Subject: Robotic arm massage station for our spas

Hello,

We run a chain of spas and want a massage robot: an arm on a cart that one attendant wheels to a client on a couch and leaves to give a warm massage. We need about 100 a year. We own the machines and repair them ourselves, so our technicians must be able to change a failed joint drive or circuit board on site with hand tools.

Our couches are 700 mm wide, and a client's back lies 800 to 900 mm above the floor. Parked against the long side, the machine must work along 1.3 m of the client's midline. It should find the body by itself and press with a steady 20 to 80 N while the client breathes. The contact face should be at 40 °C and never above 45 °C.

The arm must carry 5 kg at its tool mounting, treatment head included, and its joints should reach 180°/s unloaded. Our other heads have the ISO 9409-1-50-4-M6 pattern, so please keep to it.

The cart has to pass doors with 800 mm clear width, weigh no more than 150 kg, and stand safely with the arm fully out. Supply is 230 V through a standard lead for a C14 inlet, at 600 W in steady use. Rooms are warm, massage oil gets everywhere, and everything is wiped down between clients. Expect eight hours a day.

The client, and an attendant on either side of the cart, must be able to stop it at once. The arm may not drop when power goes, and after a mains failure we must be able to free the client by hand.

The builder is a small robot workshop. It has only a few fitters and no press for deep-drawn sheet metal.

Regards,
Head of Equipment

The designer's answer:

**How far the arm must go**

I start with the couch, because it sets the arm. The cart's front castors stand at x = 275, and a brake pedal can swing 105 mm beyond that. With the base axis at x = 200, the client's midline is 180 + 350 = 530 mm away. The head points down and measures 301 mm from wrist centre to contact face, so over a 900 mm high back the wrist is at 1,201 mm. With the shoulder at 918 mm, that is 283 mm up.

Two 400 mm links would cover 2 × √(800² − 283² − 530²) = 1,056 mm of midline, which is too short. Links of 490 and 460 mm cover 2 × √(950² − 283² − 530²) = 1,470 mm.

**What each axis carries**

Stretched level, my mass estimates are 3.9 kg for the upper arm, 4.0 for the elbow, 2.6 for the forearm and 2.1 for the wrist, with the 5 kg centred 100 mm beyond the flange, as a head sticks out.

- Shoulder: 9.81 × (3.9 × 0.245 + 4.0 × 0.49 + 2.6 × 0.72 + 2.1 × 0.95 + 5 × 1.172) = 124 Nm.
- Elbow: 9.81 × (2.6 × 0.23 + 2.1 × 0.46 + 5 × 0.682) = 49 Nm.
- Wrist bend and forearm roll: about 5 × 9.81 × 0.222 = 11 Nm each.
- Base: no weight, but pressing sideways at full reach asks 80 × 0.95 = 76 Nm.
- Tool roll: little more than the drag of the stroke.

Pressing down relieves the shoulder, so weight is its worst case.

A planetary gear with 5 arcminutes of play would let the wrist wander 950 × 0.00145 = 1.4 mm, which would be felt as pulsing. I choose strain-wave gears of 100:1. With the flexspline held, the true ratio is 101. The size 25 gear with a 2 Nm motor gives 2 × 101 × 0.7 = 141 Nm, so I rate base and shoulder at 140. Size 20 gives 64 Nm for elbow and roll. Size 14 is held to 14 Nm by the gear itself. At 180°/s the motors turn at 30 × 101 = 3,030 rpm. Full torque at full speed would take 140 × 3.14 / 0.7 = 628 W from a 400 W motor, so the controller allows one or the other.

Each gear brings its own crossed roller bearing, which carries the next link. A spring-applied brake sits behind each motor. The shoulder's 2 Nm becomes 202 Nm at the joint, which holds the arm. The gear's limit is 204 Nm, and gear friction and the brake's tolerance come on top, so the peak as it closes on a moving arm must be worked out, and a weaker brake chosen if it is too high.

**Three corners instead of six joints**

Six separate straight joints would each need a housing and a bracket, and an elbow-size drive is already 111 mm from tail support to link face. I pair them: one L-shaped housing holds two drives whose axes cross. That makes three housings, and both drives of a housing share every piece. The upper arm runs down one side of the housings, and the forearm swings out on the other, so that the wrist centre comes back into the plane of the base axis.

Each drive is a cartridge built on the bench and pushed into its leg, which suits a few fitters and our customer's technicians. Cases, plates and flanges are turned from 6061, and rotor shafts from C45.

Housings and links are sand-cast A356, as a closed hollow beam cannot be milled from one block. The upper arm's wall is 4.5 mm. Even the 204 Nm peak, taken at its slimmest part (92 by 70 mm), gives about 204,000 × 46 / 1.2 million = 8 MPa, so casting and stiffness set the wall. Pedestal, forearm socket and tool flange are turned.

**Pressing on a body that breathes**

A stiff head would leave the arm to follow every breath exactly. I let the applicator slide 15 mm on three 8 mm rods with ball bushings, against three springs of 7.3 N/mm together. Their free length is that of their room, 44 mm, so their force starts at nothing and reaches 80 N after 11 mm. With the head down, the applicator's own weight, about 0.8 kg, adds 8 N: below 8 N the slide rests on its stop and the arm alone holds the force. Springs 2 mm longer would raise that start to 15 + 8 = 23 N, above the 20 N asked for. Once the slide moves, one millimetre of error costs 7 N. A six-axis sensor behind the slide measures the force. At 13 mm, with 13 × 7.3 = 95 N in the springs, an inductive switch trips.

The contact plate is aluminium, with a 30 W pad, a thermistor for 40 °C and a 45 °C cut-out in series. Shells, camera and head board stand on the sensor's fixed flange, so their weight stays out of the reading. A depth camera finds the client.

**Standing up, and getting through the door**

The castors are on 550 by 510 mm. With the pedals swung out, the cart is 2 × (255 + 105) = 720 mm wide, so the door leaves little to gain from a broader base. With a 36 mm trail, the front wheels may touch the floor at x = 239. The stretched arm and payload tip about that line with 117 Nm. Chassis, frame, electrics and covers, some 79 kg by estimate at 0.22 m behind it, hold with 170 Nm. Three 20 mm steel plates at the rear, 33.4 kg in all, add 33.4 × 9.81 × 0.294 = 96 Nm.

Above a 12 mm S355 chassis stands a welded S235 frame: foot plate, four square posts, deck and console plates. The large covers are double-curved, and there is no press for steel, so they are 3 mm ABS, vacuum-formed and routed. The arm well is the exception. It is about 200 mm deep with a dish for the swinging shoulder, and a formed sheet would thin at its floor, so it is injection-moulded. Bezel, top cover, handles, caps and head shells are sintered PA12, which needs no tools at 100 a year.

**Power, wires and stopping**

Mains enters at a fused C14 inlet and passes an isolating transformer to 48, 24 and 12 V supplies. A harness runs through all six hollow shafts, each lined by a tube that turns slowly with the output. Head power and camera data run in a 22 mm conduit outside the arm. It ends on the wrist, and its leads continue in a rolling loop, so tool roll does not drag the conduit. Conduit and loop keep base, forearm roll and tool under one turn.

There is a stop button on each flank and a hand stop for the client. The relay cuts heater and vibration at once, the controller lifts the head, and half a second later the contactors drop and all brakes close. After a mains failure a guarded button feeds a battery to the brakes of base, wrist bend and tool, so the head can be tilted up and swung away while the other brakes carry the arm.

**Building and mending it**

Chassis, ballast, base cover and frame come first, then wired trays, arm well and shoulder module. The arm follows link by link with its harness. Corner caps and round caps close it, then come head, console and covers. Two screws free a corner cap and bare the board for two axes; at the wrist, the conduit in front of the cap has to be moved out of the way first. A drive comes out once harness and leads are unplugged and its link screws and gear screws undone; for forearm roll and tool, the forearm or the head comes off first. The base drive is the most awkward, since arm and pedestal must first be lifted off the deck.

**Check against the brief**

- 1.3 m of midline: met, 1,470 mm at the worst back height.
- Finding the body: to be tested.
- 20 to 80 N: to be tested. The springs help from 8 N, or from 7 + 8 = 15 N if they come 1 mm too long.
- 40 °C, never above 45 °C: missed, as the cut-out feels one spot. It also opens only at 45 °C, while the hotter pad still feeds the plate, so an electronic limiter with its own sensors must take its place, set lower by its error and the overshoot I measure. It must cut the vibration motor too, whose 5 W also warm the plate. Its circuit and the places of its sensors are still to be worked out.
- 5 kg with head: met at elbow and wrist, 49 of 64 and 11 of 14 Nm. The shoulder's 124 of 140 Nm rests on estimated masses without conduit and harness, and stays open until these and the links are weighed. A further 5 kg on top of the head would pass the shoulder's rating.
- 180°/s unloaded: to be tested.
- ISO flange and C14 inlet: met, with four M6 on a 50 mm circle, a 31.5 mm recess and a 6 mm pin, and an IEC 60320 C14 inlet.
- 800 mm door: met, 720 mm, with the arm folded in line with the cart.
- 150 kg: about 136 kg by my estimates; to be weighed. Wheeling by one attendant is to be tested.
- Stability: about 266 against 117 Nm at rest; to be tested. A brake that stops the falling arm can put 202 Nm or more on the cart, which must be worked out first.
- 600 W: to be tested. The 48 V fuse alone passes 48 × 13 = 624 W, so peaks can exceed it.
- Warm rooms, oil and wiping: missed for oil and wiping; warm rooms are to be tested. The applicator is sealed to its plate, but a 0.8 mm gap remains round it at the trim ring. A soft rubber gaiter must close it; its pull bypasses the force sensor and has to be measured. It must also fold by 15 mm and come off for the three cup screws that it will cover, so its shape and seats are still to be worked out. The 3 mm vents in the head shells and the 5 and 6 mm ones in the end panels are open too, and need baffles behind them.
- Eight hours a day: holding loads are under the continuous ratings; life to be tested.
- Stops on both sides and for the client: fitted, but stopping at once is missed, as the torque goes only after half a second and a failed controller could push on until then; stopping time to be tested.
- No drop, and freeing by hand: provided; to be tested.
- Repair with hand tools: drives and boards are held by screws; recalibration on site is to be tested. To reach the trays, both end panels and a handle come off before the side shell.
- 100 a year with a few fitters: not shown; I have yet to work out the hours for one machine.

Two more weak spots could hurt someone. Joint travel is limited only by software, which must also keep the arm off the cart. And the half second that lets the head lift would also let a failed controller push on past the switch at 13 mm. Against both, a separate safety controller must read the joints itself and drop the contactors at once when the arm leaves its permitted room, or when the head fails to rise after a stop. How the encoders' readings reach it without the arm controller is still to be worked out, and so is the room that it permits. How far the arm still moves until the brakes grip has to be tested.

The model below still lacks the safety controller, temperature limiter, gaiter and vent baffles. I hold back its release until it has all four.

design.py (build123d, millimetres) builds the pieces and their assembly, and ends with product, the parts list, where each made piece names the folder of its shop programs. Part 1 of 4:

FILE: design.py
"""Six-axis massage robot on a castor cart. The console is at -x, the arm at +x."""

import functools
import math
from dataclasses import dataclass, replace

from build123d import *


# ---------------------------------------------------------------- arm
BASE_X, SHOULDER_Z, FOOT_DROP = 200, 918, 220
UPPER_ARM, FOREARM = 490, 460
POSE = {"base": 18, "shoulder": 18, "elbow": 109, "twist": -14, "bend": 58, "tool": -96}
LIMIT = {"base": 175, "shoulder": 135, "elbow": 160, "twist": 175, "bend": 175, "tool": 175}
JOINT_SPEED, GEAR_RATIO = 180, 101  # a 100:1 gear with its flexspline held
FIT, GLUE, LEAD_IN = 0.04, 0.06, 0.5  # play of a pilot and of a bonded seat, on the diameter; chamfer
PRESS, RUBBER_PRESS = 0.01, 0.2  # grip of a k5 journal, and of a rubber part in its bore
GLUE_LINE = 0.15  # under what is bonded to a cover
CAST_WALL, PRINT_WALL = 4.5, 2.5
LINK_PLACES, DOWEL, DOWEL_LENGTH, DOWEL_IN_GEAR = 16, 3, 12, 3.5
RING_WIDTH, RING_WALL, SEAM_GAP, END_WALL = 8, 2, 0.8, 12
CASE_FLANGE, PLATE_SPIGOT, WAVE_WASHER, BRAKE_FLANGE = 4, 3, 2, 2.5  # the wave spring's working height
SHAFT_FLAT, TUBE_WALL, LEAD_HOLE, SLEEVE_HOLE, READER_HEIGHT = 0.6, 1, 5, 6.5, 10.6
LEAD_SLOT, BUSH_SLIT, TAIL_SUPPORT, TAIL_LIP, TAIL_PLAY, READER_PILOT = 3, 0.5, 5, 1, 0.06, (3.5, 1)
FELT_SEAT, FELT = 2.5, 3.5  # depth of its seat, free thickness
OUTPUT_SPIGOT, OUTPUT_PILOT, CORD, GROOVE_WIDTH, GROOVE_DEPTH = 4.5, 3, 1.5, 2, 1.25
PILOT_PLAY, OUTPUT_PLAY = 0.08, 0.1  # of a pilot that goes in together with a dowel: in a made piece, and in the gear
SPLIT, DECK_WALL, WINDOW_WIDTH, CORNER_SWELL = 5, 6, 27, 0.1  # the slanted face under a corner cap; the driver board's fuse hangs in its cored window
BOARD, BOARD_PITCH, SPACER, BOARD_LIFT, THERMAL_PAD = 1.6, (66, 36), 7, 2.5, (28, 13, 13.5, 20)  # pad: length, width, x, y
DRIVER_OUTLINE = [(-40, -19), (-32, -27.5), (32, -27.5), (40, -19), (40, 19), (32, 27.5), (-32, 27.5), (-40, 19)]
DRIVER_SLOT = (46, 15, 3)  # all leads come up through it
DRIVER_SOCKETS = {"motor": (13.5, 12.7), "power": (-2.8, 12.7), "signal": (-16, 12.7), "brake": (-26, 24.3), "encoders": (-17.5, 24.3)}  # of one axis; the other's lie half a turn on


@dataclass(frozen=True)
class Drive:
    """The two drives of one module. Heights run outward along an axis, from where the two axes cross. All inside is"""
    name: str
    size: int  # of the strain-wave gear
    od: float
    face: float
    gear: tuple  # outside, bolt circle, length, length of the fixed ring
    output: tuple  # outside, bolt circle, bore
    screw: float
    bolts: int  # on each ring of the gear
    screw_lengths: tuple  # gear to housing, link to gear, brake to case
    case_od: float
    case_screw: float
    stator: tuple  # outside, bore, length
    bearing: tuple  # number, bore, outside, width, over the inner ring
    seal: tuple  # outside, width
    hub: float
    shaft_bore: float
    tube: float
    brake: tuple  # outside, length
    reader: float
    flange: float
    link_wall: float
    link_end: float
    cap: float
    watts: int
    lead: float  # of the motor, over its insulation
    torque: tuple  # motor, brake, joint rated, joint peak
    grams: tuple  # stator, magnet ring, gear, brake

    journal = property(lambda j: j.bearing[1])
    nose = property(lambda j: j.journal - 1)
    rotor_seat = property(lambda j: j.journal + 2.5)
    ring_seat = property(lambda j: j.face - RING_WIDTH)
    front_wall = property(lambda j: j.face + 3 - j.bearing[3])
    gear_foot = property(lambda j: j.face + CASE_FLANGE)
    hub_top = property(lambda j: j.gear_foot + j.seal[1] + 1)
    gear_top = property(lambda j: j.gear_foot + j.gear[2])
    wave_foot = property(lambda j: j.gear_top - 15)
    wave_top = property(lambda j: j.gear_top - 5)
    link_seat = property(lambda j: j.gear_top + j.flange)
    link_back = property(lambda j: j.link_seat + j.link_wall)
    stator_top = property(lambda j: j.front_wall - 2)
    stator_foot = property(lambda j: j.stator_top - j.stator[2])
    case_rear = property(lambda j: j.stator_foot - 5)
    plate_top = property(lambda j: j.case_rear + PLATE_SPIGOT)
    plate_back = property(lambda j: j.plate_top - j.bearing[3] - WAVE_WASHER - 2)
    brake_back = property(lambda j: j.plate_back - j.brake[1])
    shaft_tail = property(lambda j: j.brake_back - 4)
    tube_shoulder = property(lambda j: j.brake_back - 5)
    reader_back = property(lambda j: j.brake_back - READER_HEIGHT)
    support_back = property(lambda j: j.reader_back - TAIL_SUPPORT)
    tube_tail = property(lambda j: j.support_back + TAIL_LIP + 0.5)
    tube_seat = property(lambda j: j.tube - 0.6)
    case_pcd = property(lambda j: (j.case_od + j.stator[0]) / 2)
    lead_r = property(lambda j: j.stator[0] / 2 - 5)
    felt = property(lambda j: j.nose + 6)
    skirt = property(lambda j: j.gear[0] + 3)
    pilot = property(lambda j: j.tube + 12)
    recess = property(lambda j: j.output[1] + 12)
    cap_top = property(lambda j: round(0.47 * j.od))


# Rated: the motor through the gear at 70 per cent, and no more than the gear's mean limit. Peak: the gear's limit at start and stop; a closing brake stays under it.
# Full torque is for holding and slow strokes, full speed for the unloaded arm: the controller keeps each motor within its watts, and the bus within 13 A.
SHOULDER = Drive("Shoulder", 25, od=128, face=104, gear=(110, 102, 37, 22), output=(85, 77, 64), screw=4, bolts=12, screw_lengths=(35, 20, 16), case_od=88, case_screw=3,
                 stator=(76, 46, 29), bearing=(6805, 25, 37, 7, 28.8), seal=(32, 4), hub=46, shaft_bore=18, tube=16, brake=(70, 16), reader=52,
                 flange=5, link_wall=8, link_end=186, cap=98, watts=400, lead=2, torque=(2, 2, 140, 204), grams=(480, 115, 1310, 330))
ELBOW = Drive("Elbow", 20, od=106, face=96, gear=(90, 84, 33, 19), output=(70, 62, 52), screw=3, bolts=12, screw_lengths=(30, 16, 16), case_od=72, case_screw=3,
              stator=(60, 36, 22), bearing=(6804, 20, 32, 7, 23.8), seal=(26, 4), hub=40, shaft_bore=15.5, tube=14, brake=(56, 13), reader=44,
              flange=5, link_wall=7, link_end=170, cap=86, watts=220, lead=1.5, torque=(0.92, 1, 64, 107), grams=(240, 60, 810, 180))
WRIST = Drive("Wrist", 14, od=84, face=72, gear=(70, 64, 28, 15), output=(50, 44, 37), screw=3, bolts=8, screw_lengths=(30, 16, 16), case_od=57, case_screw=2.5,
              stator=(46, 27, 15), bearing=(6803, 17, 26, 5, 19.9), seal=(23, 3), hub=32, shaft_bore=13, tube=12, brake=(45, 11), reader=38,
              flange=4, link_wall=6, link_end=136, cap=66, watts=100, lead=1.5, torque=(0.25, 0.3, 14, 36), grams=(100, 22, 410, 100))
DRIVES = (SHOULDER, ELBOW, WRIST)

# Rows of a lofted body: height, from x, to x, from y, to y, fullness (2 an ellipse, 4 nearly square).
UPPER_BEAM = ((0, -56, 56, -174, -114, 2.6), (45, -62, 62, -183, -109, 2.8), (110, -60, 60, -185, -107, 3), (220, -51, 51, -180, -106, 3),
              (340, -46, 46, -173, -103, 3), (435, -49, 49, -168, -100, 2.8), (UPPER_ARM, -45, 45, -160, -105, 2.6))
SOCKET_END, SPIGOT_D, SPIGOT_PLAY, SPIGOT_LENGTH, SPIGOT_BORE, SOCKET_SCREWS = 186, 93, 0.12, 26, 80, 6
FORE_BEAM = ((SOCKET_END, -53, 53, -53, 53, 2), (228, -53, 53, -53, 55, 2), (255, -52, 52, -42, 69, 2.1), (285, -49, 49, -2, 100, 2.3), (316, -45, 45, 43, 124, 2.6),
             (350, -42, 42, 68, 134, 2.8), (412, -40, 40, 75, 134, 2.8), (FOREARM, -35, 35, 80, 127, 2.6))
FOOT_D, FOOT_THICK, FOOT_PCD, FOOT_ROOM, FOOT_DOWEL, FOOT_SLOT = 168, 12, 148, 112, 6, 8
CAP_RISE, CAP_BOSS, CAP_SCREW = 7, 10, 10
CONDUIT, STRAP_WIDTH, STRAP_THICK, UPPER_STRAP_Z, FORE_STRAP_Z = 22, 20, 2, 340, 385

# ---------------------------------------------------------------- head, along the tool axis from the wrist centre
FLANGE_FACE, ISO_D, ISO_PCD, ISO_RECESS, ISO_DOWEL = 122, 63, 50, 31.5, 6  # ISO 9409-1-50-4-M6
ADAPTER_END, SENSOR_END, SENSOR_D, SENSOR_FLANGE, SENSOR_PCD, SENSOR_PILOT, ROD_PCD = 140, 180, 75, 92, 84, 32, 56
HEAD_ROWS = [(58, -56, 106, -56, 56, 2.4), (60, -62, 112, -62, 62, 2.4), (66, -66, 115, -66, 66, 2.4), (110, -72, 107, -71, 71, 2.3),
             (165, -77, 95, -75, 75, 2.2), (208, -78, 84, -76, 76, 2), (218, -75, 78, -73, 73, 2), (222, -68, 70, -67, 67, 2)]
HEAD_NECK, HEAD_SCREWS = 107, ((-8, 102), (-8, 164))
HEAD_VENT, HEAD_VENT_ANGLES, HEAD_VENT_Z = 3, (125, 130, 135, 140, 145), (194, 200, 206)
# The conduit ends on the wrist, and its leads go on into the head in a rolling loop, so that the tool axis never drags it
WRIST_COLLAR, GLAND_R, GLAND_Z, GLAND_BOSS, GLAND_THREAD = (110, 51, 56.5, 1), 64, 28, 28, 13  # collar: across, from, to, slit
LOOP_R, LOOP_ROOM, LOOP_WALL, LOOP_EXIT, LOOP_LENGTH = 47, 102, 2, -85, 225  # the last two in degrees about the tool axis
POD_FACE, POD_TILT, POD_HEIGHT, POD_WIDTH, CAMERA = (-124, 131), 52, 70, 68, (42, 42, 23)
FRAME_SHEET, FRAME_RADIUS, FRAME_TAB_Y, FRAME_TAB_X, FRAME_TAB, FRAME_TOP = 3, 4, 58, 58, 36, 94
FRAME_SLEEVE, FRAME_HOLE, SENSOR_FLANGE_THICK = (4.3, 7, 37), 72, 4
HEAD_BOARD, HEAD_BOARD_PITCH, HEAD_BOARD_Z = (56, 44), (48, 26), 128
TRIM_D, TRIM_END, APPLICATOR_D, CUP_END, TIP, TIP_RADIUS = 114, 238, 102, 292, 301, 6
CUP_SLOTS, SLOT_SIZE, SLOT_FLOOR, CUP_SEAM = 14, (13, 6), 45, 262
SLIDE_TOP, SLIDE_THICK, SLIDE_D, STROKE, ROD_D, SPRING = 224, 24, 96, 15, 8, (1.5, 13, 12, 44)  # spring: wire, outside, coils, free length
BUSHING, BUSHING_FLOOR, ROD_WASHER, SLIDE_WINDOW = (15, 45), 2, (4.3, 12, 1), 25  # LM8LUU
BUSHING_SEAT = 15.3  # lets each bushing find its rod before the adhesive sets
SWITCH_X, SWITCH = 41.5, (10, 20, 20)  # it opens 2 mm before the end of the stroke
SWITCH_FLAG, FLAG_THREAD_DEPTH = (6, 10, 10, 4), 13  # the steel that the switch sees on the slide: a screw ISO 4017 M6 x 10
CUP_TOP, CUP_FLOOR, CUP_PCD, VIBRATOR, HEATER = 217, 4, 76, (24, 30), (34, 62, 1.5)
CUT_OUT, CUT_OUT_R, CUT_OUT_ANGLE = (9, 4), 24, 60

# ---------------------------------------------------------------- cart
CASTOR_X, CASTOR_Y, WHEEL_D, WHEEL_TRACK, TYRE_WIDTH, CASTOR_TRAIL, CASTOR_TURN = 275, 255, 100, 56, 18, 36, 110
SHEET_WALL, SEAM_Y, GAP, PANEL_RISE = 3, 115, 0.5, 4
CART_ROWS = [(128, -224, 272, -170, 170, 2.8, 2.8), (188, -224, 284, -172, 172, 2.8, 2.8), (262, -224, 301, -174, 174, 2.8, 2.8), (440, -224, 301, -174, 174, 2.8, 2.8),
             (615, -224, 301, -174, 174, 2.8, 2.8), (660, -233, 299, -173, 173, 2.9, 2.9), (700, -253, 294, -171, 171, 3, 3), (730, -286, 283, -169, 169, 3.2, 3.3),
             (753, -338, 268, -167, 167, 3.4, 3.7), (774, -363, 250, -165, 165, 3.6, 4.2), (818, -378, 196, -162, 162, 3.8, 5.5), (858, -378, 133, -158, 158, 4, 7),
             (888, -370, 80, -153, 153, 4, 6.5), (912, -355, 34, -140, 140, 4, 4.5), (924, -336, -12, -120, 120, 4, 4), (928, -300, -60, -84, 84, 4, 4)]  # with a fullness for the rear half and one for the front
PANEL_EDGE = [(-400, 778), (-300, 771), (-225, 759), (-172, 728), (-143, 668), (-131, 563), (-120, 438), (-80, 352), (-15, 313), (80, 308), (200, 318), (380, 338)]  # x, z of the raised side panel
PANEL_EDGE_Y, PANEL_SLOPE = 168, 1
SKIRT_Z, SKIRT_KINK_X, SKIRT_REAR = 161, -45, (-190, 220)  # the lower edge of the body rises toward the rear
BASE_OUTLINE = [(292, 0), (290, 50), (286, 100), (283, 150), (294, 200), (316, 243), (312, 283), (275, 300), (237, 283), (203, 242), (160, 203), (90, 184), (10, 180),
                (-70, 184), (-145, 199), (-200, 242), (-237, 283), (-275, 300), (-312, 283), (-316, 243), (-285, 200), (-250, 155), (-236, 100), (-233, 50), (-233, 0)]
COLLAR_ANGLES = [0, 13, 24, 32, 37, 41, 44, 47, 51, 56, 63, 76, 92, 108, 121, 128, 132, 135, 138, 141, 145, 150, 158, 168, 180]
BASE_ROWS = [(110, 0, 0), (121, 0, 0.8), (130, 1, 1.8), (136, 6, 2.6), (141, 20, 3.2), (146, 48, 3.6), (151, 76, 4), (156, 94, 4.5), (162, 99.6, 5.2),
             (174, 100, 5.9), (190, 100, 6.7), (210, 100, 7.9), (224, 100, 8.9), (232, 100, 11), (236, 100, 15), (237, 100, 21)]  # height, per cent of the way from legs to collar, inset
COLLAR = (-224, 278, -171, 171, 2.8)
CHASSIS_Z, CHASSIS_THICK, CHASSIS, CHASSIS_LEG, EDGE_BREAK = 112, 12, (485, 320, 70), 58, 0.5
FRAME_X, FOOT_PLATE, FOOT_PLATE_THICK = 30, (390, 216, 8), 10
BALLAST, BALLAST_THICK, BALLASTS, BALLAST_X, TRANSFORMER_X = (270, 290, 90), 20, 3, -55, -35  # both lie at the rear, against the arm's reach
POST, POST_WALL, POST_PITCH, FRAME_BOLTS, COVER_POSTS = 30, 4, (340, 170), (240, 150), (140, 270)
DECK_OUTLINE, DECK_THICK, DECK_HOLE, CONSOLE_THICK, CONSOLE_Y, CONDUIT_AT = ((-165, 109), (254, 109), (286, 45)), 15, 60, 8, 100, (236, 94)
CONSOLE_OUTLINE = [(-150, 0), (35, 0), (35, 120), (-10, 178), (-175, 178), (-240, 145), (-240, 95), (-150, 45)]
PANEL_BLOCK_Z, SIDE_BLOCK_Z, BLOCK, BLOCK_FLOOR, BLOCK_SLOT = (305, 585), (395, 558), 22, 12, 3
TRAY, TRAY_Z, TRAY_SHEET, TRAY_FLOOR, TRAY_DEPTH, TRAY_SCREW_Z = (366, 380), 468, 2, 300, 55, (335, 625)
FAN, FAN_THICK, FAN_PITCH, FAN_Z, FAN_PLATE, FAN_PLATE_PITCH = 80, 25, 71.5, 490, (200, 96), 64
DUCT_FLANGE, DUCT_LENGTH, DUCT_WALL = 5, 52, 2
VENT_HOLE, VENT_PITCH, INLET, INLET_Z, INLET_PITCH = 6, 9, (28, 48), 335, 60
GRILLE_HOLE, GRILLE_PITCH, GRILLE_COLUMNS, GRILLE_ROWS, GRILLE_Z = 5, 10, 15, 9, 486
SCREEN, SCREEN_AT, SCREEN_TILT, SCREEN_DEPTH, BEZEL, BEZEL_THICK, VESA = (136, 234), (-270, 0, 882), 27.5, 24, (200, 286, 42), 13, 75
HOOD_SEAM = [(-420, 756), (-252, 756), (-288, 836), (-150, 906), (-150, 970), (-420, 970)]  # x, z
HOOD_SCREWS, TOP_SCREWS, TAB_THICK = ((-228, 805), (-212, 848)), ((-110, 862), (-60, 862)), 5
TOP_RIBS = ((-110, 900), (-60, 900), (-20, 895))  # x, lower edge
HOOD_AXIS, HOOD_FLARE = (-200, 820), 0.0002  # x, z; for each mm along x
SCREEN_FLOOR, BRACKET_WIDTH, BRACKET_LEG = 4, 92, 70
WELL_X, WELL_CORNER, WELL_DRAFT, WELL_SCREWS = 45, 5, 0.6, ((90, 80), (90, -80), (250, -82))
WELL_LENGTH, WELL_FILLET, WELL_GATE, GATE_ROOM = 280, 2, (80, 0), 16  # the sprue's stub lies over a hole in the deck
SWING_ROOM = [(152, 850), (189, 862), (199, 882)]  # radius about the base axis, height: the dish in which the shoulder swings
SHELL_NOTCH = [(190, 849), (134, 849), (86, 861), (48, 895), (20, 918)]  # x, z; where the dish runs out through a side shell, it lowers the crest by 12 at most
RELEASE_AT, HAND_STOP, HAND_STOP_AT, GROMMET_AT, GROMMET = (-40, 790), (34, 90, 20), (78, -5), (65, 745), (4, 10)  # in the well
SOCKET_Z, USB = 802, (30, 12)
HANDLE_X, HANDLE_Z, HANDLE_PITCH, HANDLE_Y, HANDLE_FOOT, HANDLE_SEAT = -106, 847, 150, 186, 26, 150
HANDLE_ROWS = [(0, 12, 6, 26), (35, 13, 4, 24), (58, 16.5, -6, 20), (75, 19, -17, 17), (86, 15.5, -16, 12), (92, 8.5, -11, 5), (94, 3, -6, 0)]  # from the middle: half height, from, to
STOP_AT, STOP_HOLE, STOP_LIFT = (88, 755), 22.3, 0.35  # a 22 mm panel hole; the flange bears on the high spots of the curved shell
# Units on the trays: place on the tray, length, width
POWER_UNITS = {"Joint supply": ((0, 105), (250, 127, 41)), "Control supply": ((-62, -28), (159, 97, 30)), "Computer supply": ((90, -28), (99, 97, 30)), "Brake chopper": ((-72, -135), (140, 60, 45)),
               "Back-up supply": ((76, -135), (130, 80, 66))}
CONTROL_UNITS = {"Computer": ((50, 110), (180, 120, 55)), "Arm controller": ((50, -20), (180, 110, 50)), "Speaker": ((-105, 110), (56, 56, 26))}
UNIT_INSET, RAIL, RAIL_AT = 10, (250, 35, 7.5), (0, -130)  # EN 60715 top-hat rail
RAIL_UNITS = {"Safety relay": ((70,), (22.5, 99, 88)), "Contactor": ((25, -25), (45, 68, 70)), "Terminal block": ((-80,), (50, 60, 45))}
TRANSFORMER, EARTH_AT, TRAY_EARTH = (162, 70), (180, 0), (-130, -178)

DECK_Z = SHOULDER_Z - FOOT_DROP
BALLAST_Z = CHASSIS_Z + CHASSIS_THICK
FOOT_PLATE_Z = BALLAST_Z + BALLASTS * BALLAST_THICK
POST_Z = FOOT_PLATE_Z + FOOT_PLATE_THICK
POST_LENGTH = DECK_Z - DECK_THICK - POST_Z
POST_Y = POST_PITCH[1] / 2
REAR_FACE, FRONT_FACE = (FRAME_X + side * (POST_PITCH[0] + POST) / 2 for side in (-1, 1))
TRAY_Y = POST_Y + POST / 2
COVER_TOP = BASE_ROWS[-1][0]
COVER_PILLAR = COVER_TOP - SHEET_WALL - BALLAST_Z

# ---------------------------------------------------------------- holes and outlines
PITCH = {2: 0.4, 2.5: 0.45, 3: 0.5, 4: 0.7, 5: 0.8, 6: 1, 8: 1.25, 10: 1.5, 12: 1.75, 20: 1.5}
CLEAR = {2: 2.4, 2.5: 2.9, 3: 3.4, 4: 4.5, 5: 5.5, 6: 6.6, 8: 9, 10: 11}
CLINCH = {4: (5.4, 7.9), 5: (6.4, 8.7)}  # hole in the sheet, body
CAP_HEAD = {2: 3.8, 2.5: 4.5, 3: 5.5, 4: 7, 5: 8.5, 6: 10, 8: 13, 10: 16}
UP, DOWN = Vector(0, 0, 1), Vector(0, 0, -1)


@dataclass(frozen=True)
class Bore:
    """A drilled hole from its mouth. kind: plain, tap or ream. head: a counterbore (across, deep), or a countersink (across, 0)."""
    at: Vector
    along: Vector
    d: float
    depth: float
    kind: str = "plain"
    blind: bool = False
    head: tuple = None

    def moved(self, place):
        return replace(self, at=spot(place, self.at), along=way(place, self.along))


def spot(place, point=(0, 0, 0)):
    return (place * Pos(Vector(point))).position


def way(place, direction=UP):
    return spot(place, direction) - place.position


def frame(origin, z, x):
    return Plane(origin, x_dir=x, z_dir=z).location


def circle_of(pcd, count, start=0):
    return [(pcd / 2 * math.cos(a), pcd / 2 * math.sin(a)) for a in (math.radians(start + 360 * k / count) for k in range(count))]


def corners(length, width, x=0, y=0):
    return [(x + a * length / 2, y + b * width / 2) for a, b in ((-1, -1), (1, -1), (1, 1), (-1, 1))]


def bores(spots, z, along, d, depth, kind="plain", blind=False, head=None):
    return [Bore(Vector(x, y, z), along, d, depth, kind, blind, head) for x, y in spots]


def rod(d, z0, z1, x=0, y=0):
    return Solid.make_cylinder(d / 2, z1 - z0, Plane((x, y, z0)))


def slab(x0, x1, y0, y1, z0, z1):
    return Solid.make_box(x1 - x0, y1 - y0, z1 - z0, Plane((x0, y0, z0)))


def drilled(holes):
    """What the holes take away. A blind thread is drilled three pitches deeper than it is tapped."""
    tools = []
    for h in holes:
        r, side = h.d / 2, [(0, -1)]
        if h.head and h.head[1]:
            side += [(h.head[0] / 2, -1), (h.head[0] / 2, h.head[1]), (r, h.head[1])]
        elif h.head:
            side += [(h.head[0] / 2 + 1, -1), (r, h.head[0] / 2 - r)]
        else:
            side += [(r, -1)]
        end = h.depth + (0 if h.blind else 0.5)
        side += [(r, end)]
        if h.blind and h.kind != "plain":
            core, more = (r - PITCH[h.d] / 2, 3 * PITCH[h.d]) if h.kind == "tap" else (r - 0.1, 0.5)
            side += [(core, end), (core, end + more)]
        tools.append(Solid.revolve(half_section([*side, (0, side[-1][1])]), 360, Axis.Z).moved(Plane(h.at, z_dir=h.along).location))
    return tools


def chamfered(points):
    """A closed outline of (r, z); a third figure chamfers that corner."""
    out = []
    for k, p in enumerate(points):
        if len(p) == 2:
            out.append(p)
            continue
        for q in (points[k - 1], points[(k + 1) % len(points)]):
            part = p[2] / math.dist(p[:2], q[:2])
            out.append((p[0] + (q[0] - p[0]) * part, p[1] + (q[1] - p[1]) * part))
    return out


def half_section(points):
    return Face(Wire.make_polygon([(r, 0, z) for r, z in chamfered(points)]))


def tube_section(bore, outside, z0, z1):
    return half_section([(bore / 2, z0), (outside / 2, z0), (outside / 2, z1), (bore / 2, z1)])


def side_prism(points, y0, y1):
    """An outline of (x, z), from y0 to y1."""
    return Solid.extrude(Face(Wire.make_polygon([(x, y0, z) for x, z in points])), (0, y1 - y0, 0))


def oval_point(outline, angle):
    (x0, x1, y0, y1, *fullness), c, s = outline, math.cos(math.radians(angle)), math.sin(math.radians(angle))
    n = fullness[-1] if c > 0 else fullness[0]
    r = (abs(c) ** n + abs(s) ** n) ** (-1 / n)
    return (x0 + x1) / 2 + (x1 - x0) / 2 * r * c, (y0 + y1) / 2 + (y1 - y0) / 2 * r * s


def faired(rows, count):
    """Rows at even steps, on curves that pass through the given ones and never overshoot them."""
    steps = [max(abs(v - u) for u, v in zip(a, b)) ** 0.7 for a, b in zip(rows, rows[1:])]
    rates = [[(v - u) / h for u, v in zip(a, b)] for a, b, h in zip(rows, rows[1:], steps)]
    slopes = [rates[0], *([2 * p * q / (p + q) if p * q > 0 else 0 for p, q in zip(a, b)] for a, b in zip(rates, rates[1:])), rates[-1]]
    out = []
    for i in range(count):
        s, k = i * sum(steps) / (count - 1), 0
        while k < len(steps) - 1 and s > steps[k]:
            s, k = s - steps[k], k + 1
        t, h = s / steps[k], steps[k]
        out.append([(1 + 2 * t) * (1 - t) ** 2 * a + t * (1 - t) ** 2 * h * p + t * t * (3 - 2 * t) * b + t * t * (t - 1) * h * q
                    for a, b, p, q in zip(rows[k], rows[k + 1], slopes[k], slopes[k + 1])])
    return out


def ovals(rows, count, points=24, start=0):
    return [[Vector(*oval_point(row[1:], start + 360 * k / points), row[0]) for k in range(points)] for row in faired(rows, count)]


def doubled(loop):
    """A closed loop with one more point between each two, on the curve through its four neighbours."""
    at = lambda k: loop[k % len(loop)]
    return [p for k in range(len(loop)) for p in (at(k), (at(k) + at(k + 1)) * 9 / 16 - (at(k - 1) + at(k + 2)) / 16)]


def inset(loops, wall):
    """The same loops, one wall further in, square to the surface; the first and last stay flat."""
    out = []
    for i, loop in enumerate(loops):
        below, above = loops[max(i - 1, 0)], loops[min(i + 1, len(loops) - 1)]
        moved = [p - (loop[(k + 1) % len(loop)] - loop[k - 1]).cross(above[k] - below[k]).normalized() * wall for k, p in enumerate(loop)]
        level = sum(p.Z for p in moved) / len(moved)
        out.append([Vector(p.X, p.Y, level) for p in moved] if i in (0, len(loops) - 1) else moved)
    return out


def lofted(loops, wall=0):
    return Solid.make_loft([Wire([Edge.make_spline(loop, periodic=True, parameters=list(range(len(loop) + 1)))]) for loop in (inset(loops, wall) if wall else loops)])


# ---------------------------------------------------------------- where the links stand
BASE_AT = Pos(BASE_X, 0, SHOULDER_Z)
SHOULDER_AT = BASE_AT * Rot(0, 0, POSE["base"])
UPPER_AT = SHOULDER_AT * Rot(0, POSE["shoulder"], 0)
ELBOW_AT = UPPER_AT * Pos(0, 0, UPPER_ARM) * Rot(0, POSE["elbow"], 0)
FOREARM_AT = ELBOW_AT * Rot(0, 0, POSE["twist"])
WRIST_AT = FOREARM_AT * Pos(0, 0, FOREARM) * Rot(0, POSE["bend"], 0)
HEAD_AT = WRIST_AT * Rot(0, 0, POSE["tool"])

# A module has one leg along its x and one along its y; its cap lies over the outer corner.
LEGS = (frame((0, 0, 0), (1, 0, 0), (0, -1, 0)), frame((0, 0, 0), (0, 1, 0), (-1, 0, 0)))
CORNER = frame((0, 0, 0), (-1, -1, 0), (1, -1, 0))
WRIST_MODULE = frame((0, 0, 0), (1, 0, 0), (0, 1, 0))
MODULE_AT = {SHOULDER: SHOULDER_AT * frame((0, 0, 0), (-1, 0, 0), (0, 0, -1)), ELBOW: ELBOW_AT * frame((0, 0, 0), (-1, 0, 0), (0, -1, 0)), WRIST: WRIST_AT * WRIST_MODULE}
UPPER_BARRELS = ((SHOULDER, frame((0, 0, 0), (0, -1, 0), (1, 0, 0))), (ELBOW, frame((0, 0, UPPER_ARM), (0, -1, 0), (1, 0, 0))))
FORE_BARRELS = ((WRIST, frame((0, 0, FOREARM), (0, 1, 0), (1, 0, 0))),)
PEDESTAL_AT = BASE_AT * Rot(180, 0, 0)
DRIVE_AT = {j: [MODULE_AT[j] * leg for leg in LEGS] for j in DRIVES}
OUTPUT_AT = {SHOULDER: [PEDESTAL_AT, UPPER_AT * UPPER_BARRELS[0][1]], ELBOW: [UPPER_AT * UPPER_BARRELS[1][1], FOREARM_AT], WRIST: [FOREARM_AT * FORE_BARRELS[0][1], HEAD_AT]}
ROUND_CAP_AT = {SHOULDER: OUTPUT_AT[SHOULDER][1], ELBOW: OUTPUT_AT[ELBOW][0], WRIST: OUTPUT_AT[WRIST][0]}
SCREEN_FRAME = Pos(SCREEN_AT) * Rot(0, -SCREEN_TILT, 0)
POD_AT = Pos(POD_FACE[0], 0, POD_FACE[1]) * Rot(0, -POD_TILT, 0)  # z looks out through the camera


# ---------------------------------------------------------------- skins
@functools.cache
def cart_skin(wall=0):
    return lofted(ovals(CART_ROWS, 40, 40), wall)


@functools.cache
def hood_skin(wall=0):
    # the same skin, flared a little toward the front so that the hood leaves its tool
    (x0, z0), loops = HOOD_AXIS, ovals(CART_ROWS, 40, 40)
    flare = lambda p: 1 + HOOD_FLARE * (p.X - x0)
    return lofted([[Vector(p.X, p.Y * flare(p), z0 + (p.Z - z0) * flare(p)) for p in loop] for loop in (inset(loops, wall) if wall else loops)])


def raised_panel(wall=0):
    """The room on the near side in which the shell stands proud; its rim slopes."""
    edge = Edge.make_spline([(x - 100 * PANEL_SLOPE, -PANEL_EDGE_Y + 100, z - 100 * PANEL_SLOPE) for x, z in PANEL_EDGE])
    lean = Vector(PANEL_SLOPE, -1, PANEL_SLOPE)
    points = [edge @ (k / 40) + (edge % (k / 40)).cross(lean).normalized() * -wall for k in range(41)]
    points = [p + lean * (p.Y - (edge @ 0).Y) for p in points]
    first, last = points[0], points[-1]
    rim = Wire([Edge.make_spline(points), *Wire.make_polygon([last, (last.X, last.Y, 1000), (first.X, first.Y, 1000), first], close=False).edges()])
    return Solid.extrude(Face(rim), lean * 150)


@functools.cache
def side_skin(wall=0):
    """The near flank of the body, with its raised panel."""
    flank = slab(-450, 350, -250, -SEAM_Y + 10 + wall, SKIRT_Z - 15 - wall, 1000)
    return (cart_skin(wall) & flank) + (cart_skin(wall - PANEL_RISE) & raised_panel(wall) & flank)


@functools.cache
def base_skin(wall=0):
    legs = [*BASE_OUTLINE, *((x, -y) for x, y in BASE_OUTLINE[-2:0:-1])]
    collar = [oval_point(COLLAR, a) for a in (*COLLAR_ANGLES, *(-a for a in COLLAR_ANGLES[-2:0:-1]))]
    legs, collar = (doubled([Vector(p) for p in outline]) for outline in (legs, collar))
    loops = []
    for z, blend, shrink in faired([(BASE_ROWS[0][0] - 10, 0, -0.7), *BASE_ROWS], 56):
        loop = [a + (b - a) * blend / 100 + UP * z for a, b in zip(legs, collar)]
        loops.append([p - (loop[(k + 1) % len(loop)] - loop[k - 1]).cross(UP).normalized() * shrink for k, p in enumerate(loop)])
    if wall:
        loops = inset(loops, wall)
        loops[-1] = [Vector(p.X, p.Y, COVER_TOP - wall) for p in loops[-1]]
    return lofted(loops)


@functools.cache
def module_skin(j, wall=0, short=0):
    """The elbow-shaped body of a module: ellipses fanned about its inner corner."""
    r, e, sections = j.od / 2 - wall, j.ring_seat - short, []
    for k in range(13):
        a = math.radians(7.5 * k)
        c, s = abs(math.cos(a)), math.sin(a)
        swell = CORNER_SWELL * j.od / 2 * math.sin(2 * a) ** 2
        near, far = (e - r) / (c ** 2.4 + s ** 2.4) ** (1 / 2.4), (e + r) / (c ** 6 + s ** 6) ** (1 / 6) + swell
        out, mid = Vector(-s, -c, 0), (near + far) / 2
        across = Plane(Vector(e, e, 0) + out * mid, x_dir=out, z_dir=out.cross(UP))
        sections.append(Wire([Edge.make_ellipse((far - near) / 2, r + swell, across, start, start + 120) for start in (0, 120, 240)]))
    return Solid.make_loft(sections)


def beyond_corner(height):
    return slab(-300, 300, -300, 300, height, 300).moved(CORNER)


@functools.cache
def beam_skin(rows, wall=0):
    return lofted(ovals(rows, 16, 24, 90), wall)


def barrel_section(j):
    r, start = j.od / 2, j.face + SEAM_GAP
    knee, lip = (r - 0.8, 0, j.link_seat - 4), (j.cap / 2 + 2, 0, j.link_end)
    straight = Wire.make_polygon([lip, (0, 0, j.link_end), (0, 0, start), (r, 0, start), knee], close=False)
    return Face(Wire([*straight.edges(), Edge.make_tangent_arc(knee, Vector(knee) - Vector(r, 0, start), lip)]))


@functools.cache
def link_skin(rows, barrels):
    with BuildPart() as skin:
        add(beam_skin(rows))
        for j, at in barrels:
            add(Solid.revolve(barrel_section(j), 360, Axis.Z).moved(at))
    return skin.part


@functools.cache
def link_room(rows, barrels):
    """The cored hollow of a link's beam. It opens into each barrel behind the bolting wall."""
    with BuildPart() as room:
        add(beam_skin(rows, CAST_WALL))
        add([rod(j.od + 2, j.face - 10, j.link_back + 2).moved(at) for j, at in barrels], mode=Mode.SUBTRACT)
        add([slab(-j.od, j.od, -j.recess / 4, j.recess / 4, 0, j.link_end).moved(at) for j, at in barrels], mode=Mode.SUBTRACT)
    return room.part


@functools.cache
def head_skin(wall=0):
    loops = ovals(HEAD_ROWS, 24, 32, 90)
    if wall:
        loops = inset(loops, wall)
        loops = [[Vector(p.X, p.Y, z) for p in loop] if z else loop for loop, z in zip(loops, [HEAD_ROWS[0][0] + wall, *[None] * 22, HEAD_ROWS[-1][0] - wall])]
    with BuildPart() as skin:
        low, high = (spot(POD_AT, (side * (POD_HEIGHT / 2 - wall), 0, -wall)) for side in (1, -1))
        with BuildSketch(Plane.XZ):
            Polygon((high.X, high.Z), (-64 + wall / 3, 62 + wall), (-48, 62 + wall), (-48, 190 - wall), (-66 + wall / 2, 190 - wall), (low.X, low.Z), align=None)
        extrude(amount=POD_WIDTH / 2 - wall, both=True)
        fillet(skin.edges(), 7 - wall)
        add(lofted(loops))
    return skin.part


# ---------------------------------------------------------------- standard parts
def key_socket(across, top, depth):
    return Solid.extrude(Face(Wire.make_polygon([(x, y, top - depth) for x, y in circle_of(across * 2 / math.sqrt(3), 6)])), (0, 0, depth + 1))


def hexagon(across, z0, z1):
    return key_socket(across, z1 - 1, z1 - z0 - 1)


@functools.cache
def make_cap_screw(d, length):
    with BuildPart() as screw:
        revolve(half_section([(0, -length), (d / 2, -length, 0.12 * d), (d / 2, 0), (CAP_HEAD[d] / 2, 0), (CAP_HEAD[d] / 2, d, d / 10), (0, d)]), Axis.Z)
        add(key_socket(0.8 * d, d, 0.55 * d), mode=Mode.SUBTRACT)
    return screw.part


@functools.cache
def make_button_screw(d, length):
    with BuildPart() as screw:
        revolve(half_section([(0, -length), (d / 2, -length, 0.12 * d), (d / 2, 0), (0.95 * d, 0), (0.95 * d, 0.08 * d), (0.8 * d, 0.27 * d), (0.42 * d, 0.55 * d), (0, 0.55 * d)]), Axis.Z)
        add(key_socket(0.62 * d, 0.55 * d, 0.33 * d), mode=Mode.SUBTRACT)
    return screw.part


@functools.cache
def make_sunk_screw(d, length):
    with BuildPart() as screw:
        revolve(half_section([(0, -length), (d / 2, -length, 0.12 * d), (d / 2, -0.62 * d), (1.12 * d, 0), (0, 0)]), Axis.Z)
        add(key_socket(0.62 * d, 0, 0.4 * d), mode=Mode.SUBTRACT)
    return screw.part


def make_hexagon_screw(d, length, across, height):
    with BuildPart() as screw:
        revolve(half_section([(0, -length), (d / 2, -length, 0.12 * d), (d / 2, 0), (0, 0)]), Axis.Z)
        add(hexagon(across, 0, height))
    return screw.part


@functools.cache
def make_dowel(d, length):
    with BuildPart() as pin:
        revolve(half_section([(0, 0), (d / 2, 0, d / 10), (d / 2, length, d / 10), (0, length)]), Axis.Z)
    return pin.part


@functools.cache
def make_ring(bore, outside, z0, z1):
    with BuildPart() as ring:
        revolve(tube_section(bore, outside, z0, z1), Axis.Z)
    return ring.part


@functools.cache
def make_race(bore, outside, width):
    with BuildPart() as ring:
        revolve(half_section([(bore / 2, 0, 0.3), (outside / 2, 0, 0.3), (outside / 2, width, 0.3), (bore / 2, width, 0.3)]), Axis.Z)
    return ring.part


def make_nut(d, across, height):
    with BuildPart() as nut:
        add(hexagon(across, 0, height))
        add(rod(d, -1, height + 1), mode=Mode.SUBTRACT)
    return nut.part


def make_clinch_nut(d):
    shank, body = CLINCH[d]
    with BuildPart() as nut:
        revolve(half_section([(d / 2, -0.9), (shank / 2, -0.9), (shank / 2, 0), (body / 2, 0), (body / 2, 2), (d / 2, 2)]), Axis.Z)
    return nut.part


def make_pillar(d, across, length, stud):
    """A hexagon pillar: a stud below, a tapped hole above."""
    with BuildPart() as pillar:
        add([hexagon(across, 0, length), rod(d, -stud, 0)])
        add(rod(d, length - 14, length), mode=Mode.SUBTRACT)
    return pillar.part


@functools.cache
def make_o_ring(j):
    with BuildPart() as ring:
        Torus((j.output[2] - 2 * GROOVE_DEPTH + CORD) / 2, CORD / 2)
    return ring.part


# ---------------------------------------------------------------- drive cartridge
def gear_bolts(j):
    return circle_of(j.gear[1], j.bolts, 180 / j.bolts)


def link_bolts(j):
    # the two larger gears have sixteen holes here; the four on the axes, where dowel and cap screws stand, stay empty and are not drawn
    return [p for k, p in enumerate(circle_of(j.output[1], LINK_PLACES)) if k % (4 if j.bolts == 12 else 2)]


def case_bolts(j):
    return circle_of(j.case_pcd, 4, 45)


def reader_bolts(j):
    return circle_of(j.reader - 6, 2, 90)


def gear_dowel(j):
    return [(j.gear[1] / 2, 0)]


def link_dowel(j):
    return [(0, j.output[1] / 2)]


def flatted(j, z0, z1):
    """The room for a flatted end of the rotor shaft."""
    return rod(j.nose + FIT, z0, z1) - slab(j.nose / 2 - SHAFT_FLAT + FIT / 2, j.nose, -j.nose, j.nose, z0 - 1, z1 + 1)


def motor_case_outline(j):
    out, hub, stator, seat = (j.case_od - FIT) / 2, (j.hub - FIT) / 2, (j.stator[0] + GLUE) / 2, j.front_wall + j.bearing[3]
    bearing = (j.bearing[2] + FIT) / 2  # bonded with retaining compound
    return [(out, j.case_rear, LEAD_IN), (out, j.face), (j.gear[0] / 2, j.face, 0.3), (j.gear[0] / 2, j.gear_foot, 0.3), (hub, j.gear_foot), (hub, j.hub_top, LEAD_IN),
            (j.seal[0] / 2, j.hub_top, LEAD_IN), (j.seal[0] / 2, seat), (bearing, seat), (bearing, j.front_wall, LEAD_IN),
            (stator - 2, j.front_wall), (stator - 2, j.stator_top), (stator, j.stator_top), (stator, j.case_rear, LEAD_IN)]


def motor_case_holes(j):
    return [*bores(gear_bolts(j), j.gear_foot, DOWN, CLEAR[j.screw], CASE_FLANGE), *bores(gear_dowel(j), j.gear_foot, DOWN, DOWEL, CASE_FLANGE, "ream"),
            *bores(case_bolts(j), j.case_rear, UP, j.case_screw, 8.5, "tap", True)]


@functools.cache
def make_motor_case(j):
    with BuildPart() as case:
        revolve(half_section(motor_case_outline(j)), Axis.Z)
        add(drilled(motor_case_holes(j)), mode=Mode.SUBTRACT)
    return case.part


def bearing_plate_outline(j):
    """The rear bearing is bonded in its seat while the wave washer preloads it."""
    out, spigot, seat, floor = j.case_od / 2 - 0.25, (j.stator[0] + GLUE - FIT) / 2, (j.bearing[2] + FIT) / 2, j.plate_top - j.bearing[3] - WAVE_WASHER
    return [(j.seal[0] / 2, j.plate_back, 0.3), (out, j.plate_back, 0.3), (out, j.case_rear), (spigot, j.case_rear), (spigot, j.plate_top, LEAD_IN),
            (seat, j.plate_top, LEAD_IN), (seat, floor), (j.seal[0] / 2, floor)]


def bearing_plate_holes(j):
    return [*bores(case_bolts(j), j.plate_back, UP, CLEAR[j.case_screw] - 0.2, j.case_rear - j.plate_back), *bores([(j.lead_r, 0)], j.plate_back, UP, SLEEVE_HOLE, j.plate_top - j.plate_back)]


@functools.cache
def make_bearing_plate(j):
    with BuildPart() as plate:
        revolve(half_section(bearing_plate_outline(j)), Axis.Z)
        add(drilled(bearing_plate_holes(j)), mode=Mode.SUBTRACT)
        add(slab(j.lead_r, j.od, -LEAD_SLOT / 2, LEAD_SLOT / 2, j.plate_back - 1, j.plate_top + 1), mode=Mode.SUBTRACT)  # the plugged motor leads are laid in from the rim
    return plate.part


def make_lead_sleeve(j):
    with BuildPart() as sleeve:
        revolve(tube_section(LEAD_HOLE, SLEEVE_HOLE + RUBBER_PRESS, j.plate_back, j.plate_top), Axis.Z)
        add(slab(0, SLEEVE_HOLE, -BUSH_SLIT / 2, BUSH_SLIT / 2, 0, j.face), mode=Mode.SUBTRACT)
    return sleeve.part


def rotor_shaft_outline(j):
    nose, journal, seat, collar = j.nose / 2, (j.journal + PRESS) / 2, (j.rotor_seat - GLUE) / 2, j.stator_top - 2
    return [(j.shaft_bore / 2, j.shaft_tail), (nose, j.shaft_tail, 0.3), (nose, j.plate_back), (journal, j.plate_back, 0.3), (journal, j.plate_top), (seat, j.plate_top, 0.3),
            (seat, collar), (seat + 1.5, collar), (seat + 1.5, collar + 2), (seat, collar + 2), (seat, j.front_wall), (journal, j.front_wall),
            (journal, j.wave_foot, 0.3), (nose, j.wave_foot), (nose, j.wave_top, 0.3), (j.shaft_bore / 2, j.wave_top)]


@functools.cache
def make_rotor_shaft(j):
    with BuildPart() as shaft:
        revolve(half_section(rotor_shaft_outline(j)), Axis.Z)
        add([slab(j.nose / 2 - SHAFT_FLAT, j.nose, -j.nose, j.nose, *ends) for ends in ((j.shaft_tail - 1, j.plate_back), (j.wave_foot, j.wave_top + 1))], mode=Mode.SUBTRACT)
    return shaft.part


def seal_groove(j):
    start = j.gear_top - OUTPUT_SPIGOT + 1.4
    return j.output[2] / 2 - GROOVE_DEPTH, start, start + GROOVE_WIDTH


def output_flange_outline(j):
    spigot, pilot, tube, foot, top = (j.output[2] - OUTPUT_PLAY) / 2, (j.pilot - PILOT_PLAY) / 2, (j.tube_seat + GLUE) / 2, j.gear_top - OUTPUT_SPIGOT, j.link_seat + OUTPUT_PILOT
    return [(tube, foot + FELT_SEAT, LEAD_IN), (j.felt / 2, foot + FELT_SEAT), (j.felt / 2, foot, 0.3), (spigot, foot, LEAD_IN), (spigot, j.gear_top), (j.output[0] / 2, j.gear_top, 0.3), (j.output[0] / 2, j.link_seat, 0.3),
            (pilot, j.link_seat), (pilot, top, LEAD_IN), (j.tube / 2 - TUBE_WALL, top, 1), (j.tube / 2 - TUBE_WALL, j.link_seat), (tube, j.link_seat)]


def output_flange_holes(j):
    return [*bores(link_bolts(j), j.link_seat, DOWN, CLEAR[j.screw], j.flange), *bores(link_dowel(j), j.link_seat, DOWN, DOWEL, j.flange, "ream")]


@functools.cache
def make_output_flange(j):
    """Its dowel is pressed in on the bench, and stands out on both sides, into the gear and the link."""
    root, start, end = seal_groove(j)
    with BuildPart() as flange:
        revolve(half_section(output_flange_outline(j)), Axis.Z)
        revolve(tube_section(2 * root, j.output[2] + 1, start, end), Axis.Z, mode=Mode.SUBTRACT)
        add(drilled(output_flange_holes(j)), mode=Mode.SUBTRACT)
    return flange.part


def make_felt_seal(j):
    """It presses on the end of the rotor shaft, and keeps the gear's grease out of the shaft's bore."""
    floor = j.gear_top - OUTPUT_SPIGOT + FELT_SEAT
    return make_ring(j.tube - 0.5, j.felt, floor - FELT, floor)


def cable_tube_outline(j):
    """The head is bonded in the output flange while the tail stands in its support. The encoder ring lies against the tail's shoulder."""
    bore, seat, out, neck = j.tube / 2 - TUBE_WALL, j.tube_seat / 2, j.tube / 2, j.gear_top - OUTPUT_SPIGOT + FELT_SEAT - 0.5
    return [(bore, j.tube_tail), (seat, j.tube_tail, 0.3), (seat, j.tube_shoulder), (out, j.tube_shoulder), (out, neck), (seat, neck), (seat, j.link_seat, 0.3), (bore, j.link_seat)]


@functools.cache
def make_cable_tube(j):
    with BuildPart() as tube:
        revolve(half_section(cable_tube_outline(j)), Axis.Z)
    return tube.part


def tail_support_holes(j):
    pilot, deep = READER_PILOT
    return [*bores(reader_bolts(j), j.reader_back, DOWN, CLEAR[2], TAIL_SUPPORT, head=(pilot, deep + 0.2)), *bores([(0, 0)], j.reader_back, DOWN, j.tube - 2 * TUBE_WALL, TAIL_SUPPORT)]


@functools.cache
def make_tail_support(j):
    """The plain bearing of the cable tube's tail. Its lip keeps the harness off the tube's edge."""
    bore, journal, floor = j.tube / 2 - TUBE_WALL, (j.tube_seat + TAIL_PLAY) / 2, j.support_back + TAIL_LIP
    with BuildPart() as support:
        with BuildSketch(Plane.XY.offset(j.support_back)):
            Rectangle(j.tube + 6, j.reader + 2)
        extrude(amount=TAIL_SUPPORT)
        revolve(half_section([(0, j.support_back), (bore + LEAD_IN, j.support_back), (bore, j.support_back + LEAD_IN), (bore, floor), (journal, floor),
                              (journal, j.reader_back - LEAD_IN), (journal + LEAD_IN, j.reader_back), (0, j.reader_back)]), Axis.Z, mode=Mode.SUBTRACT)
        add(drilled(tail_support_holes(j)[:2]), mode=Mode.SUBTRACT)
    return support.part


def make_cable_bush(j):
    """Slit, so that it goes round the harness once the plugs have passed."""
    seat, top = j.tube / 2 - TUBE_WALL, j.link_seat + OUTPUT_PILOT
    with BuildPart() as bush:
        revolve(half_section([(seat - 0.8, top - 8), (seat + 0.02, top - 8, 0.3), (seat + 0.02, top), (seat + 2.5, top), (seat + 2.5, top + 1.2), (seat - 0.8, top + 1.2, 0.6)]), Axis.Z)
        add(slab(0, j.tube, -BUSH_SLIT / 2, BUSH_SLIT / 2, 0, top + 2), mode=Mode.SUBTRACT)
    return bush.part


def seam_ring_outline(j):
    bore, out = j.od / 2 - RING_WALL + GLUE / 2, j.od / 2
    return [(bore, j.ring_seat, 0.4), (out, j.ring_seat, 0.4), (out, j.face, 0.4), (bore, j.face, 0.4)]


@functools.cache
def make_seam_ring(j):
    with BuildPart() as ring:
        revolve(half_section(seam_ring_outline(j)), Axis.Z)
    return ring.part


def make_shaft_seal(j):
    top, lip, out = j.hub_top - LEAD_IN, j.journal / 2, (j.seal[0] + RUBBER_PRESS) / 2
    with BuildPart() as seal:
        revolve(half_section([(lip, top - 1.5), (lip + 1, top - j.seal[1]), (out, top - j.seal[1], 0.3), (out, top), (lip + 1, top), (lip, top - 1)]), Axis.Z)
    return seal.part


def make_wave_washer(j):
    return make_ring(j.seal[0] + 0.5, j.bearing[2] - 0.4, j.plate_top - j.bearing[3] - WAVE_WASHER, j.plate_top - j.bearing[3])


@functools.cache
def make_stator(j):
    out, bore, turn = j.stator[0] / 2, j.stator[1] / 2, 2.5
    with BuildPart() as stator:
        revolve(half_section([(bore + 1, j.stator_foot, 1), (out - 1, j.stator_foot, 1), (out - 1, j.stator_foot + turn), (out, j.stator_foot + turn), (out, j.stator_top),
                              (bore + 1, j.stator_top, 1), (bore + 1, j.stator_top - 2), (bore, j.stator_top - 2), (bore, j.stator_foot + turn), (bore + 1, j.stator_foot + turn)]), Axis.Z)
    return stator.part


def make_magnet_ring(j):
    return make_ring(j.rotor_seat, j.stator[1] - 1, j.stator_foot + 2.5, j.stator_top - 2)


def raceway(j, play):
    """The V of the crossed roller bearing between the gear's two rings."""
    r, middle = j.output[0] / 2 + play, j.gear_foot + (j.gear[3] + 2.5) / 2
    return [(r, middle - 2), (r + 2, middle), (r, middle + 2)]


@functools.cache
def make_flexspline(j):
    cup, foot, top = j.output[2] / 2 - 0.3, j.gear_foot, j.gear_foot + j.gear[3]
    inner = j.output[0] / 2 + 0.05
    with BuildPart() as hat:
        revolve(half_section([(j.hub / 2, foot), (j.gear[0] / 2, foot, 0.3), (j.gear[0] / 2, top, LEAD_IN), (inner, top), *raceway(j, 0.05)[::-1], (inner, foot + 2), (cup, foot + 2),
                              (cup, j.wave_top), (cup - 0.6, j.wave_top), (cup - 0.6, foot + 2), (j.hub / 2, foot + 2)]), Axis.Z)
        add(drilled([*bores(gear_bolts(j), top, DOWN, CLEAR[j.screw], j.gear[3]), *bores(gear_dowel(j), foot, UP, DOWEL, 4, blind=True)]), mode=Mode.SUBTRACT)
    return hat.part


def circular_spline_holes(j):
    return [*bores(link_bolts(j), j.gear_top, DOWN, j.screw, 9, "tap", True), *bores(link_dowel(j), j.gear_top, DOWN, DOWEL, 4, blind=True)]


@functools.cache
def make_circular_spline(j):
    bore, out, foot = j.output[2] / 2, j.output[0] / 2, j.gear_foot + 2.5
    with BuildPart() as ring:
        revolve(half_section([(bore, foot), (out, foot), *raceway(j, 0), (out, j.gear_top, 0.3), (bore, j.gear_top, LEAD_IN)]), Axis.Z)
        add(drilled(circular_spline_holes(j)), mode=Mode.SUBTRACT)
    return ring.part

@functools.cache
def make_wave_generator(j):
    out, hub = j.output[2] / 2 - 1, j.nose / 2 + 4
    with BuildPart() as cam:
        revolve(half_section([(0, j.wave_foot), (hub, j.wave_foot), (hub, j.wave_foot + 3), (out, j.wave_foot + 3, LEAD_IN), (out, j.wave_top, LEAD_IN), (0, j.wave_top)]), Axis.Z)
        add(flatted(j, j.wave_foot - 1, j.wave_top + 1), mode=Mode.SUBTRACT)
    return cam.part


def brake_holes(j):
    return [*bores(case_bolts(j), j.plate_back - BRAKE_FLANGE, UP, CLEAR[j.case_screw], BRAKE_FLANGE), *bores(reader_bolts(j), j.brake_back + READER_PILOT[1], UP, 2, 4.5, "tap", True)]


@functools.cache
def make_brake(j):
    out, hub, disc, top = j.brake[0] / 2, j.nose / 2 + 2.8, j.brake[0] / 2 - 7.5, j.plate_back
    pilot, flange = (j.seal[0] - FIT) / 2, j.case_od / 2 - 0.25
    with BuildPart() as brake:
        revolve(half_section([(hub, j.brake_back), (out, j.brake_back, LEAD_IN), (out, top - BRAKE_FLANGE), (flange, top - BRAKE_FLANGE), (flange, top), (pilot, top), (pilot, top + 1.2),
                              (hub, top + 1.2), (hub, top - 2.4), (disc, top - 2.4), (disc, top - 4.6), (hub, top - 4.6)]), Axis.Z)
        add([*drilled(brake_holes(j)), rod(LEAD_HOLE, j.brake_back - 1, top + 1, j.lead_r), slab(j.lead_r, j.od, -LEAD_HOLE / 2, LEAD_HOLE / 2, j.brake_back - 1, top + 1)], mode=Mode.SUBTRACT)
        add([rod(READER_PILOT[0], j.brake_back - 1, j.brake_back + READER_PILOT[1] + 0.1, x, y) for x, y in reader_bolts(j)], mode=Mode.SUBTRACT)
    return brake.part


@functools.cache
def make_brake_disc(j):
    hub, disc, top = j.nose / 2 + 2.5, j.brake[0] / 2 - 8, j.plate_back
    with BuildPart() as part:
        revolve(half_section([(0, j.brake_back - 1), (hub, j.brake_back - 1), (hub, top - 4.5), (disc, top - 4.5), (disc, top - 2.5), (hub, top - 2.5), (hub, top), (0, top)]), Axis.Z)
        add(flatted(j, j.brake_back - 2, top + 1), mode=Mode.SUBTRACT)
    return part.part


@functools.cache
def make_rotor_encoder(j):
    with BuildPart() as ring:
        add(rod(j.journal + 8, j.shaft_tail, j.brake_back - 1))
        add(flatted(j, j.shaft_tail - 1, j.brake_back), mode=Mode.SUBTRACT)
    return ring.part


def make_output_encoder(j):
    return make_ring(j.tube_seat + GLUE, j.journal + 4, j.tube_shoulder - 3, j.tube_shoulder)


@functools.cache
def make_encoder_reader(j):
    back, (pilot, deep) = j.reader_back, READER_PILOT
    with BuildPart() as reader:
        revolve(tube_section(j.tube, j.reader, back, back + BOARD), Axis.Z)
        add([rod(4.5, back + BOARD, j.brake_back, x, y) for x, y in reader_bolts(j)])
        add([rod(pilot - FIT, back - deep, j.brake_back + deep, x, y) for x, y in reader_bolts(j)])  # its standoffs centre it on the brake, and the tail support on it
        add(slab(j.journal / 2 + 4.6, j.journal / 2 + 6.6, 4, 9, back + BOARD, j.brake_back - 1))  # the read head beside the two rings
        add([*drilled(bores(reader_bolts(j), back - deep, UP, CLEAR[2], READER_HEIGHT + 2 * deep)), rod(LEAD_HOLE + 1, back - 1, back + 3, j.lead_r)], mode=Mode.SUBTRACT)
    return reader.part


def make_driver_board():
    with BuildPart() as board:
        with BuildSketch():
            Polygon(*DRIVER_OUTLINE, align=None)
            RectangleRounded(*DRIVER_SLOT, mode=Mode.SUBTRACT)
            with Locations(*corners(*BOARD_PITCH)):
                Circle(1.35, mode=Mode.SUBTRACT)
        extrude(amount=BOARD)
    return board.part


def make_thermal_pad():
    length, width, x, y = THERMAL_PAD
    return plate(rounded_face(length, width, 0.5).moved(Pos(x, y)), BOARD_LIFT)


# ---------------------------------------------------------------- modules and links
def corner_screws(j):
    return [(0, side * (j.od / 2 - 9)) for side in (-1, 1)]


def housing_leg_holes(j):
    return [*bores(gear_bolts(j), j.face, DOWN, j.screw, END_WALL + 0.5, "tap"), *bores(gear_dowel(j), j.face, DOWN, DOWEL, 5, "ream", True)]


def housing_corner_holes(j):
    return [*bores(corner_screws(j), SPLIT, DOWN, 3, DECK_WALL + 0.5, "tap"), *bores(corners(*BOARD_PITCH), SPLIT, DOWN, 2.5, DECK_WALL + 0.5, "tap")]


def housing_window(j, top):
    with BuildPart() as window:
        with BuildSketch(Plane(CORNER).offset(SPLIT - DECK_WALL - 3)):
            SlotOverall(round(0.88 * j.od), WINDOW_WIDTH)
        extrude(amount=top - SPLIT + DECK_WALL + 3)
    return window.part


def housing_room(j):
    return module_skin(j, CAST_WALL, END_WALL - RING_WIDTH) - beyond_corner(SPLIT - DECK_WALL)


def make_housing(j):
    spigot = half_section([(0, j.ring_seat - 2), (j.od / 2 - RING_WALL, j.ring_seat - 2), (j.od / 2 - RING_WALL, j.face, LEAD_IN), (0, j.face)])
    seat = half_section([(0, j.face - END_WALL - 2), (j.case_od / 2, j.face - END_WALL - 2), (j.case_od / 2, j.face - LEAD_IN), (j.case_od / 2 + 2 * LEAD_IN, j.face + LEAD_IN), (0, j.face + LEAD_IN)])
    with BuildPart() as housing:
        add(module_skin(j) - beyond_corner(SPLIT))
        add([Solid.revolve(spigot, 360, Axis.Z).moved(leg) for leg in LEGS])
        add(housing_room(j), mode=Mode.SUBTRACT)
        add([housing_window(j, SPLIT + 1), *(Solid.revolve(seat, 360, Axis.Z).moved(leg) for leg in LEGS)], mode=Mode.SUBTRACT)
        add(drilled([*(h.moved(leg) for leg in LEGS for h in housing_leg_holes(j)), *(h.moved(CORNER) for h in housing_corner_holes(j))]), mode=Mode.SUBTRACT)
    return housing.part


def make_corner_cap(j):
    with BuildPart() as cap:
        add((module_skin(j) & beyond_corner(SPLIT)) - beyond_corner(j.cap_top))
        chamfer(cap.faces().filter_by(GeomType.PLANE).sort_by(SortBy.AREA)[0].edges(), 1.5)
        add(module_skin(j, PRINT_WALL) - beyond_corner(j.cap_top - PRINT_WALL) - [rod(9, 0, j.cap_top, x, y).moved(CORNER) for x, y in corner_screws(j)], mode=Mode.SUBTRACT)
        add(drilled([h.moved(CORNER) for h in bores(corner_screws(j), j.cap_top, DOWN, CLEAR[3], j.cap_top, head=(6.2, j.cap_top - SPLIT - 4.5))]), mode=Mode.SUBTRACT)
    return cap.part


def cap_screws(j):
    return circle_of(j.output[1], 2)


def cap_floor(j):
    return CAP_SCREW - min(6, j.link_wall - 1)


def make_round_cap(j):
    r, rim, lip = j.cap / 2, j.link_end + 0.2, j.recess / 2 - 0.3
    with BuildPart() as cap:
        with BuildSketch(Plane.XZ):
            with BuildLine():
                dome = TangentArc((0, rim + CAP_RISE), (r - 1.5, rim + 3.5), tangent=(1, 0))
                under = TangentArc((0, rim + CAP_RISE - PRINT_WALL), (lip - 2, rim + 1.8), tangent=(1, 0))
                Polyline(dome @ 1, (r, rim + 2), (r, rim), (lip, rim), (lip, rim - 3), (lip - 2, rim - 3), under @ 1)
                Line(dome @ 0, under @ 0)
            make_face()
        revolve(axis=Axis.Z)
        add([rod(CAP_BOSS, j.link_back, rim + 3.4, x, y) for x, y in cap_screws(j)])
        add(drilled(bores(cap_screws(j), rim + CAP_RISE, DOWN, CLEAR[4], rim + CAP_RISE - j.link_back, head=(7.5, rim + CAP_RISE - j.link_back - cap_floor(j)))), mode=Mode.SUBTRACT)
    return cap.part


def link_holes(j):
    return [*bores(link_bolts(j), j.link_back, DOWN, CLEAR[j.screw], j.link_wall), *bores(link_dowel(j), j.link_back, DOWN, DOWEL, j.link_wall, "ream")]


def barrel_holes(j):
    return [*link_holes(j), *bores(cap_screws(j), j.link_back, DOWN, 4, j.link_wall, "tap")]
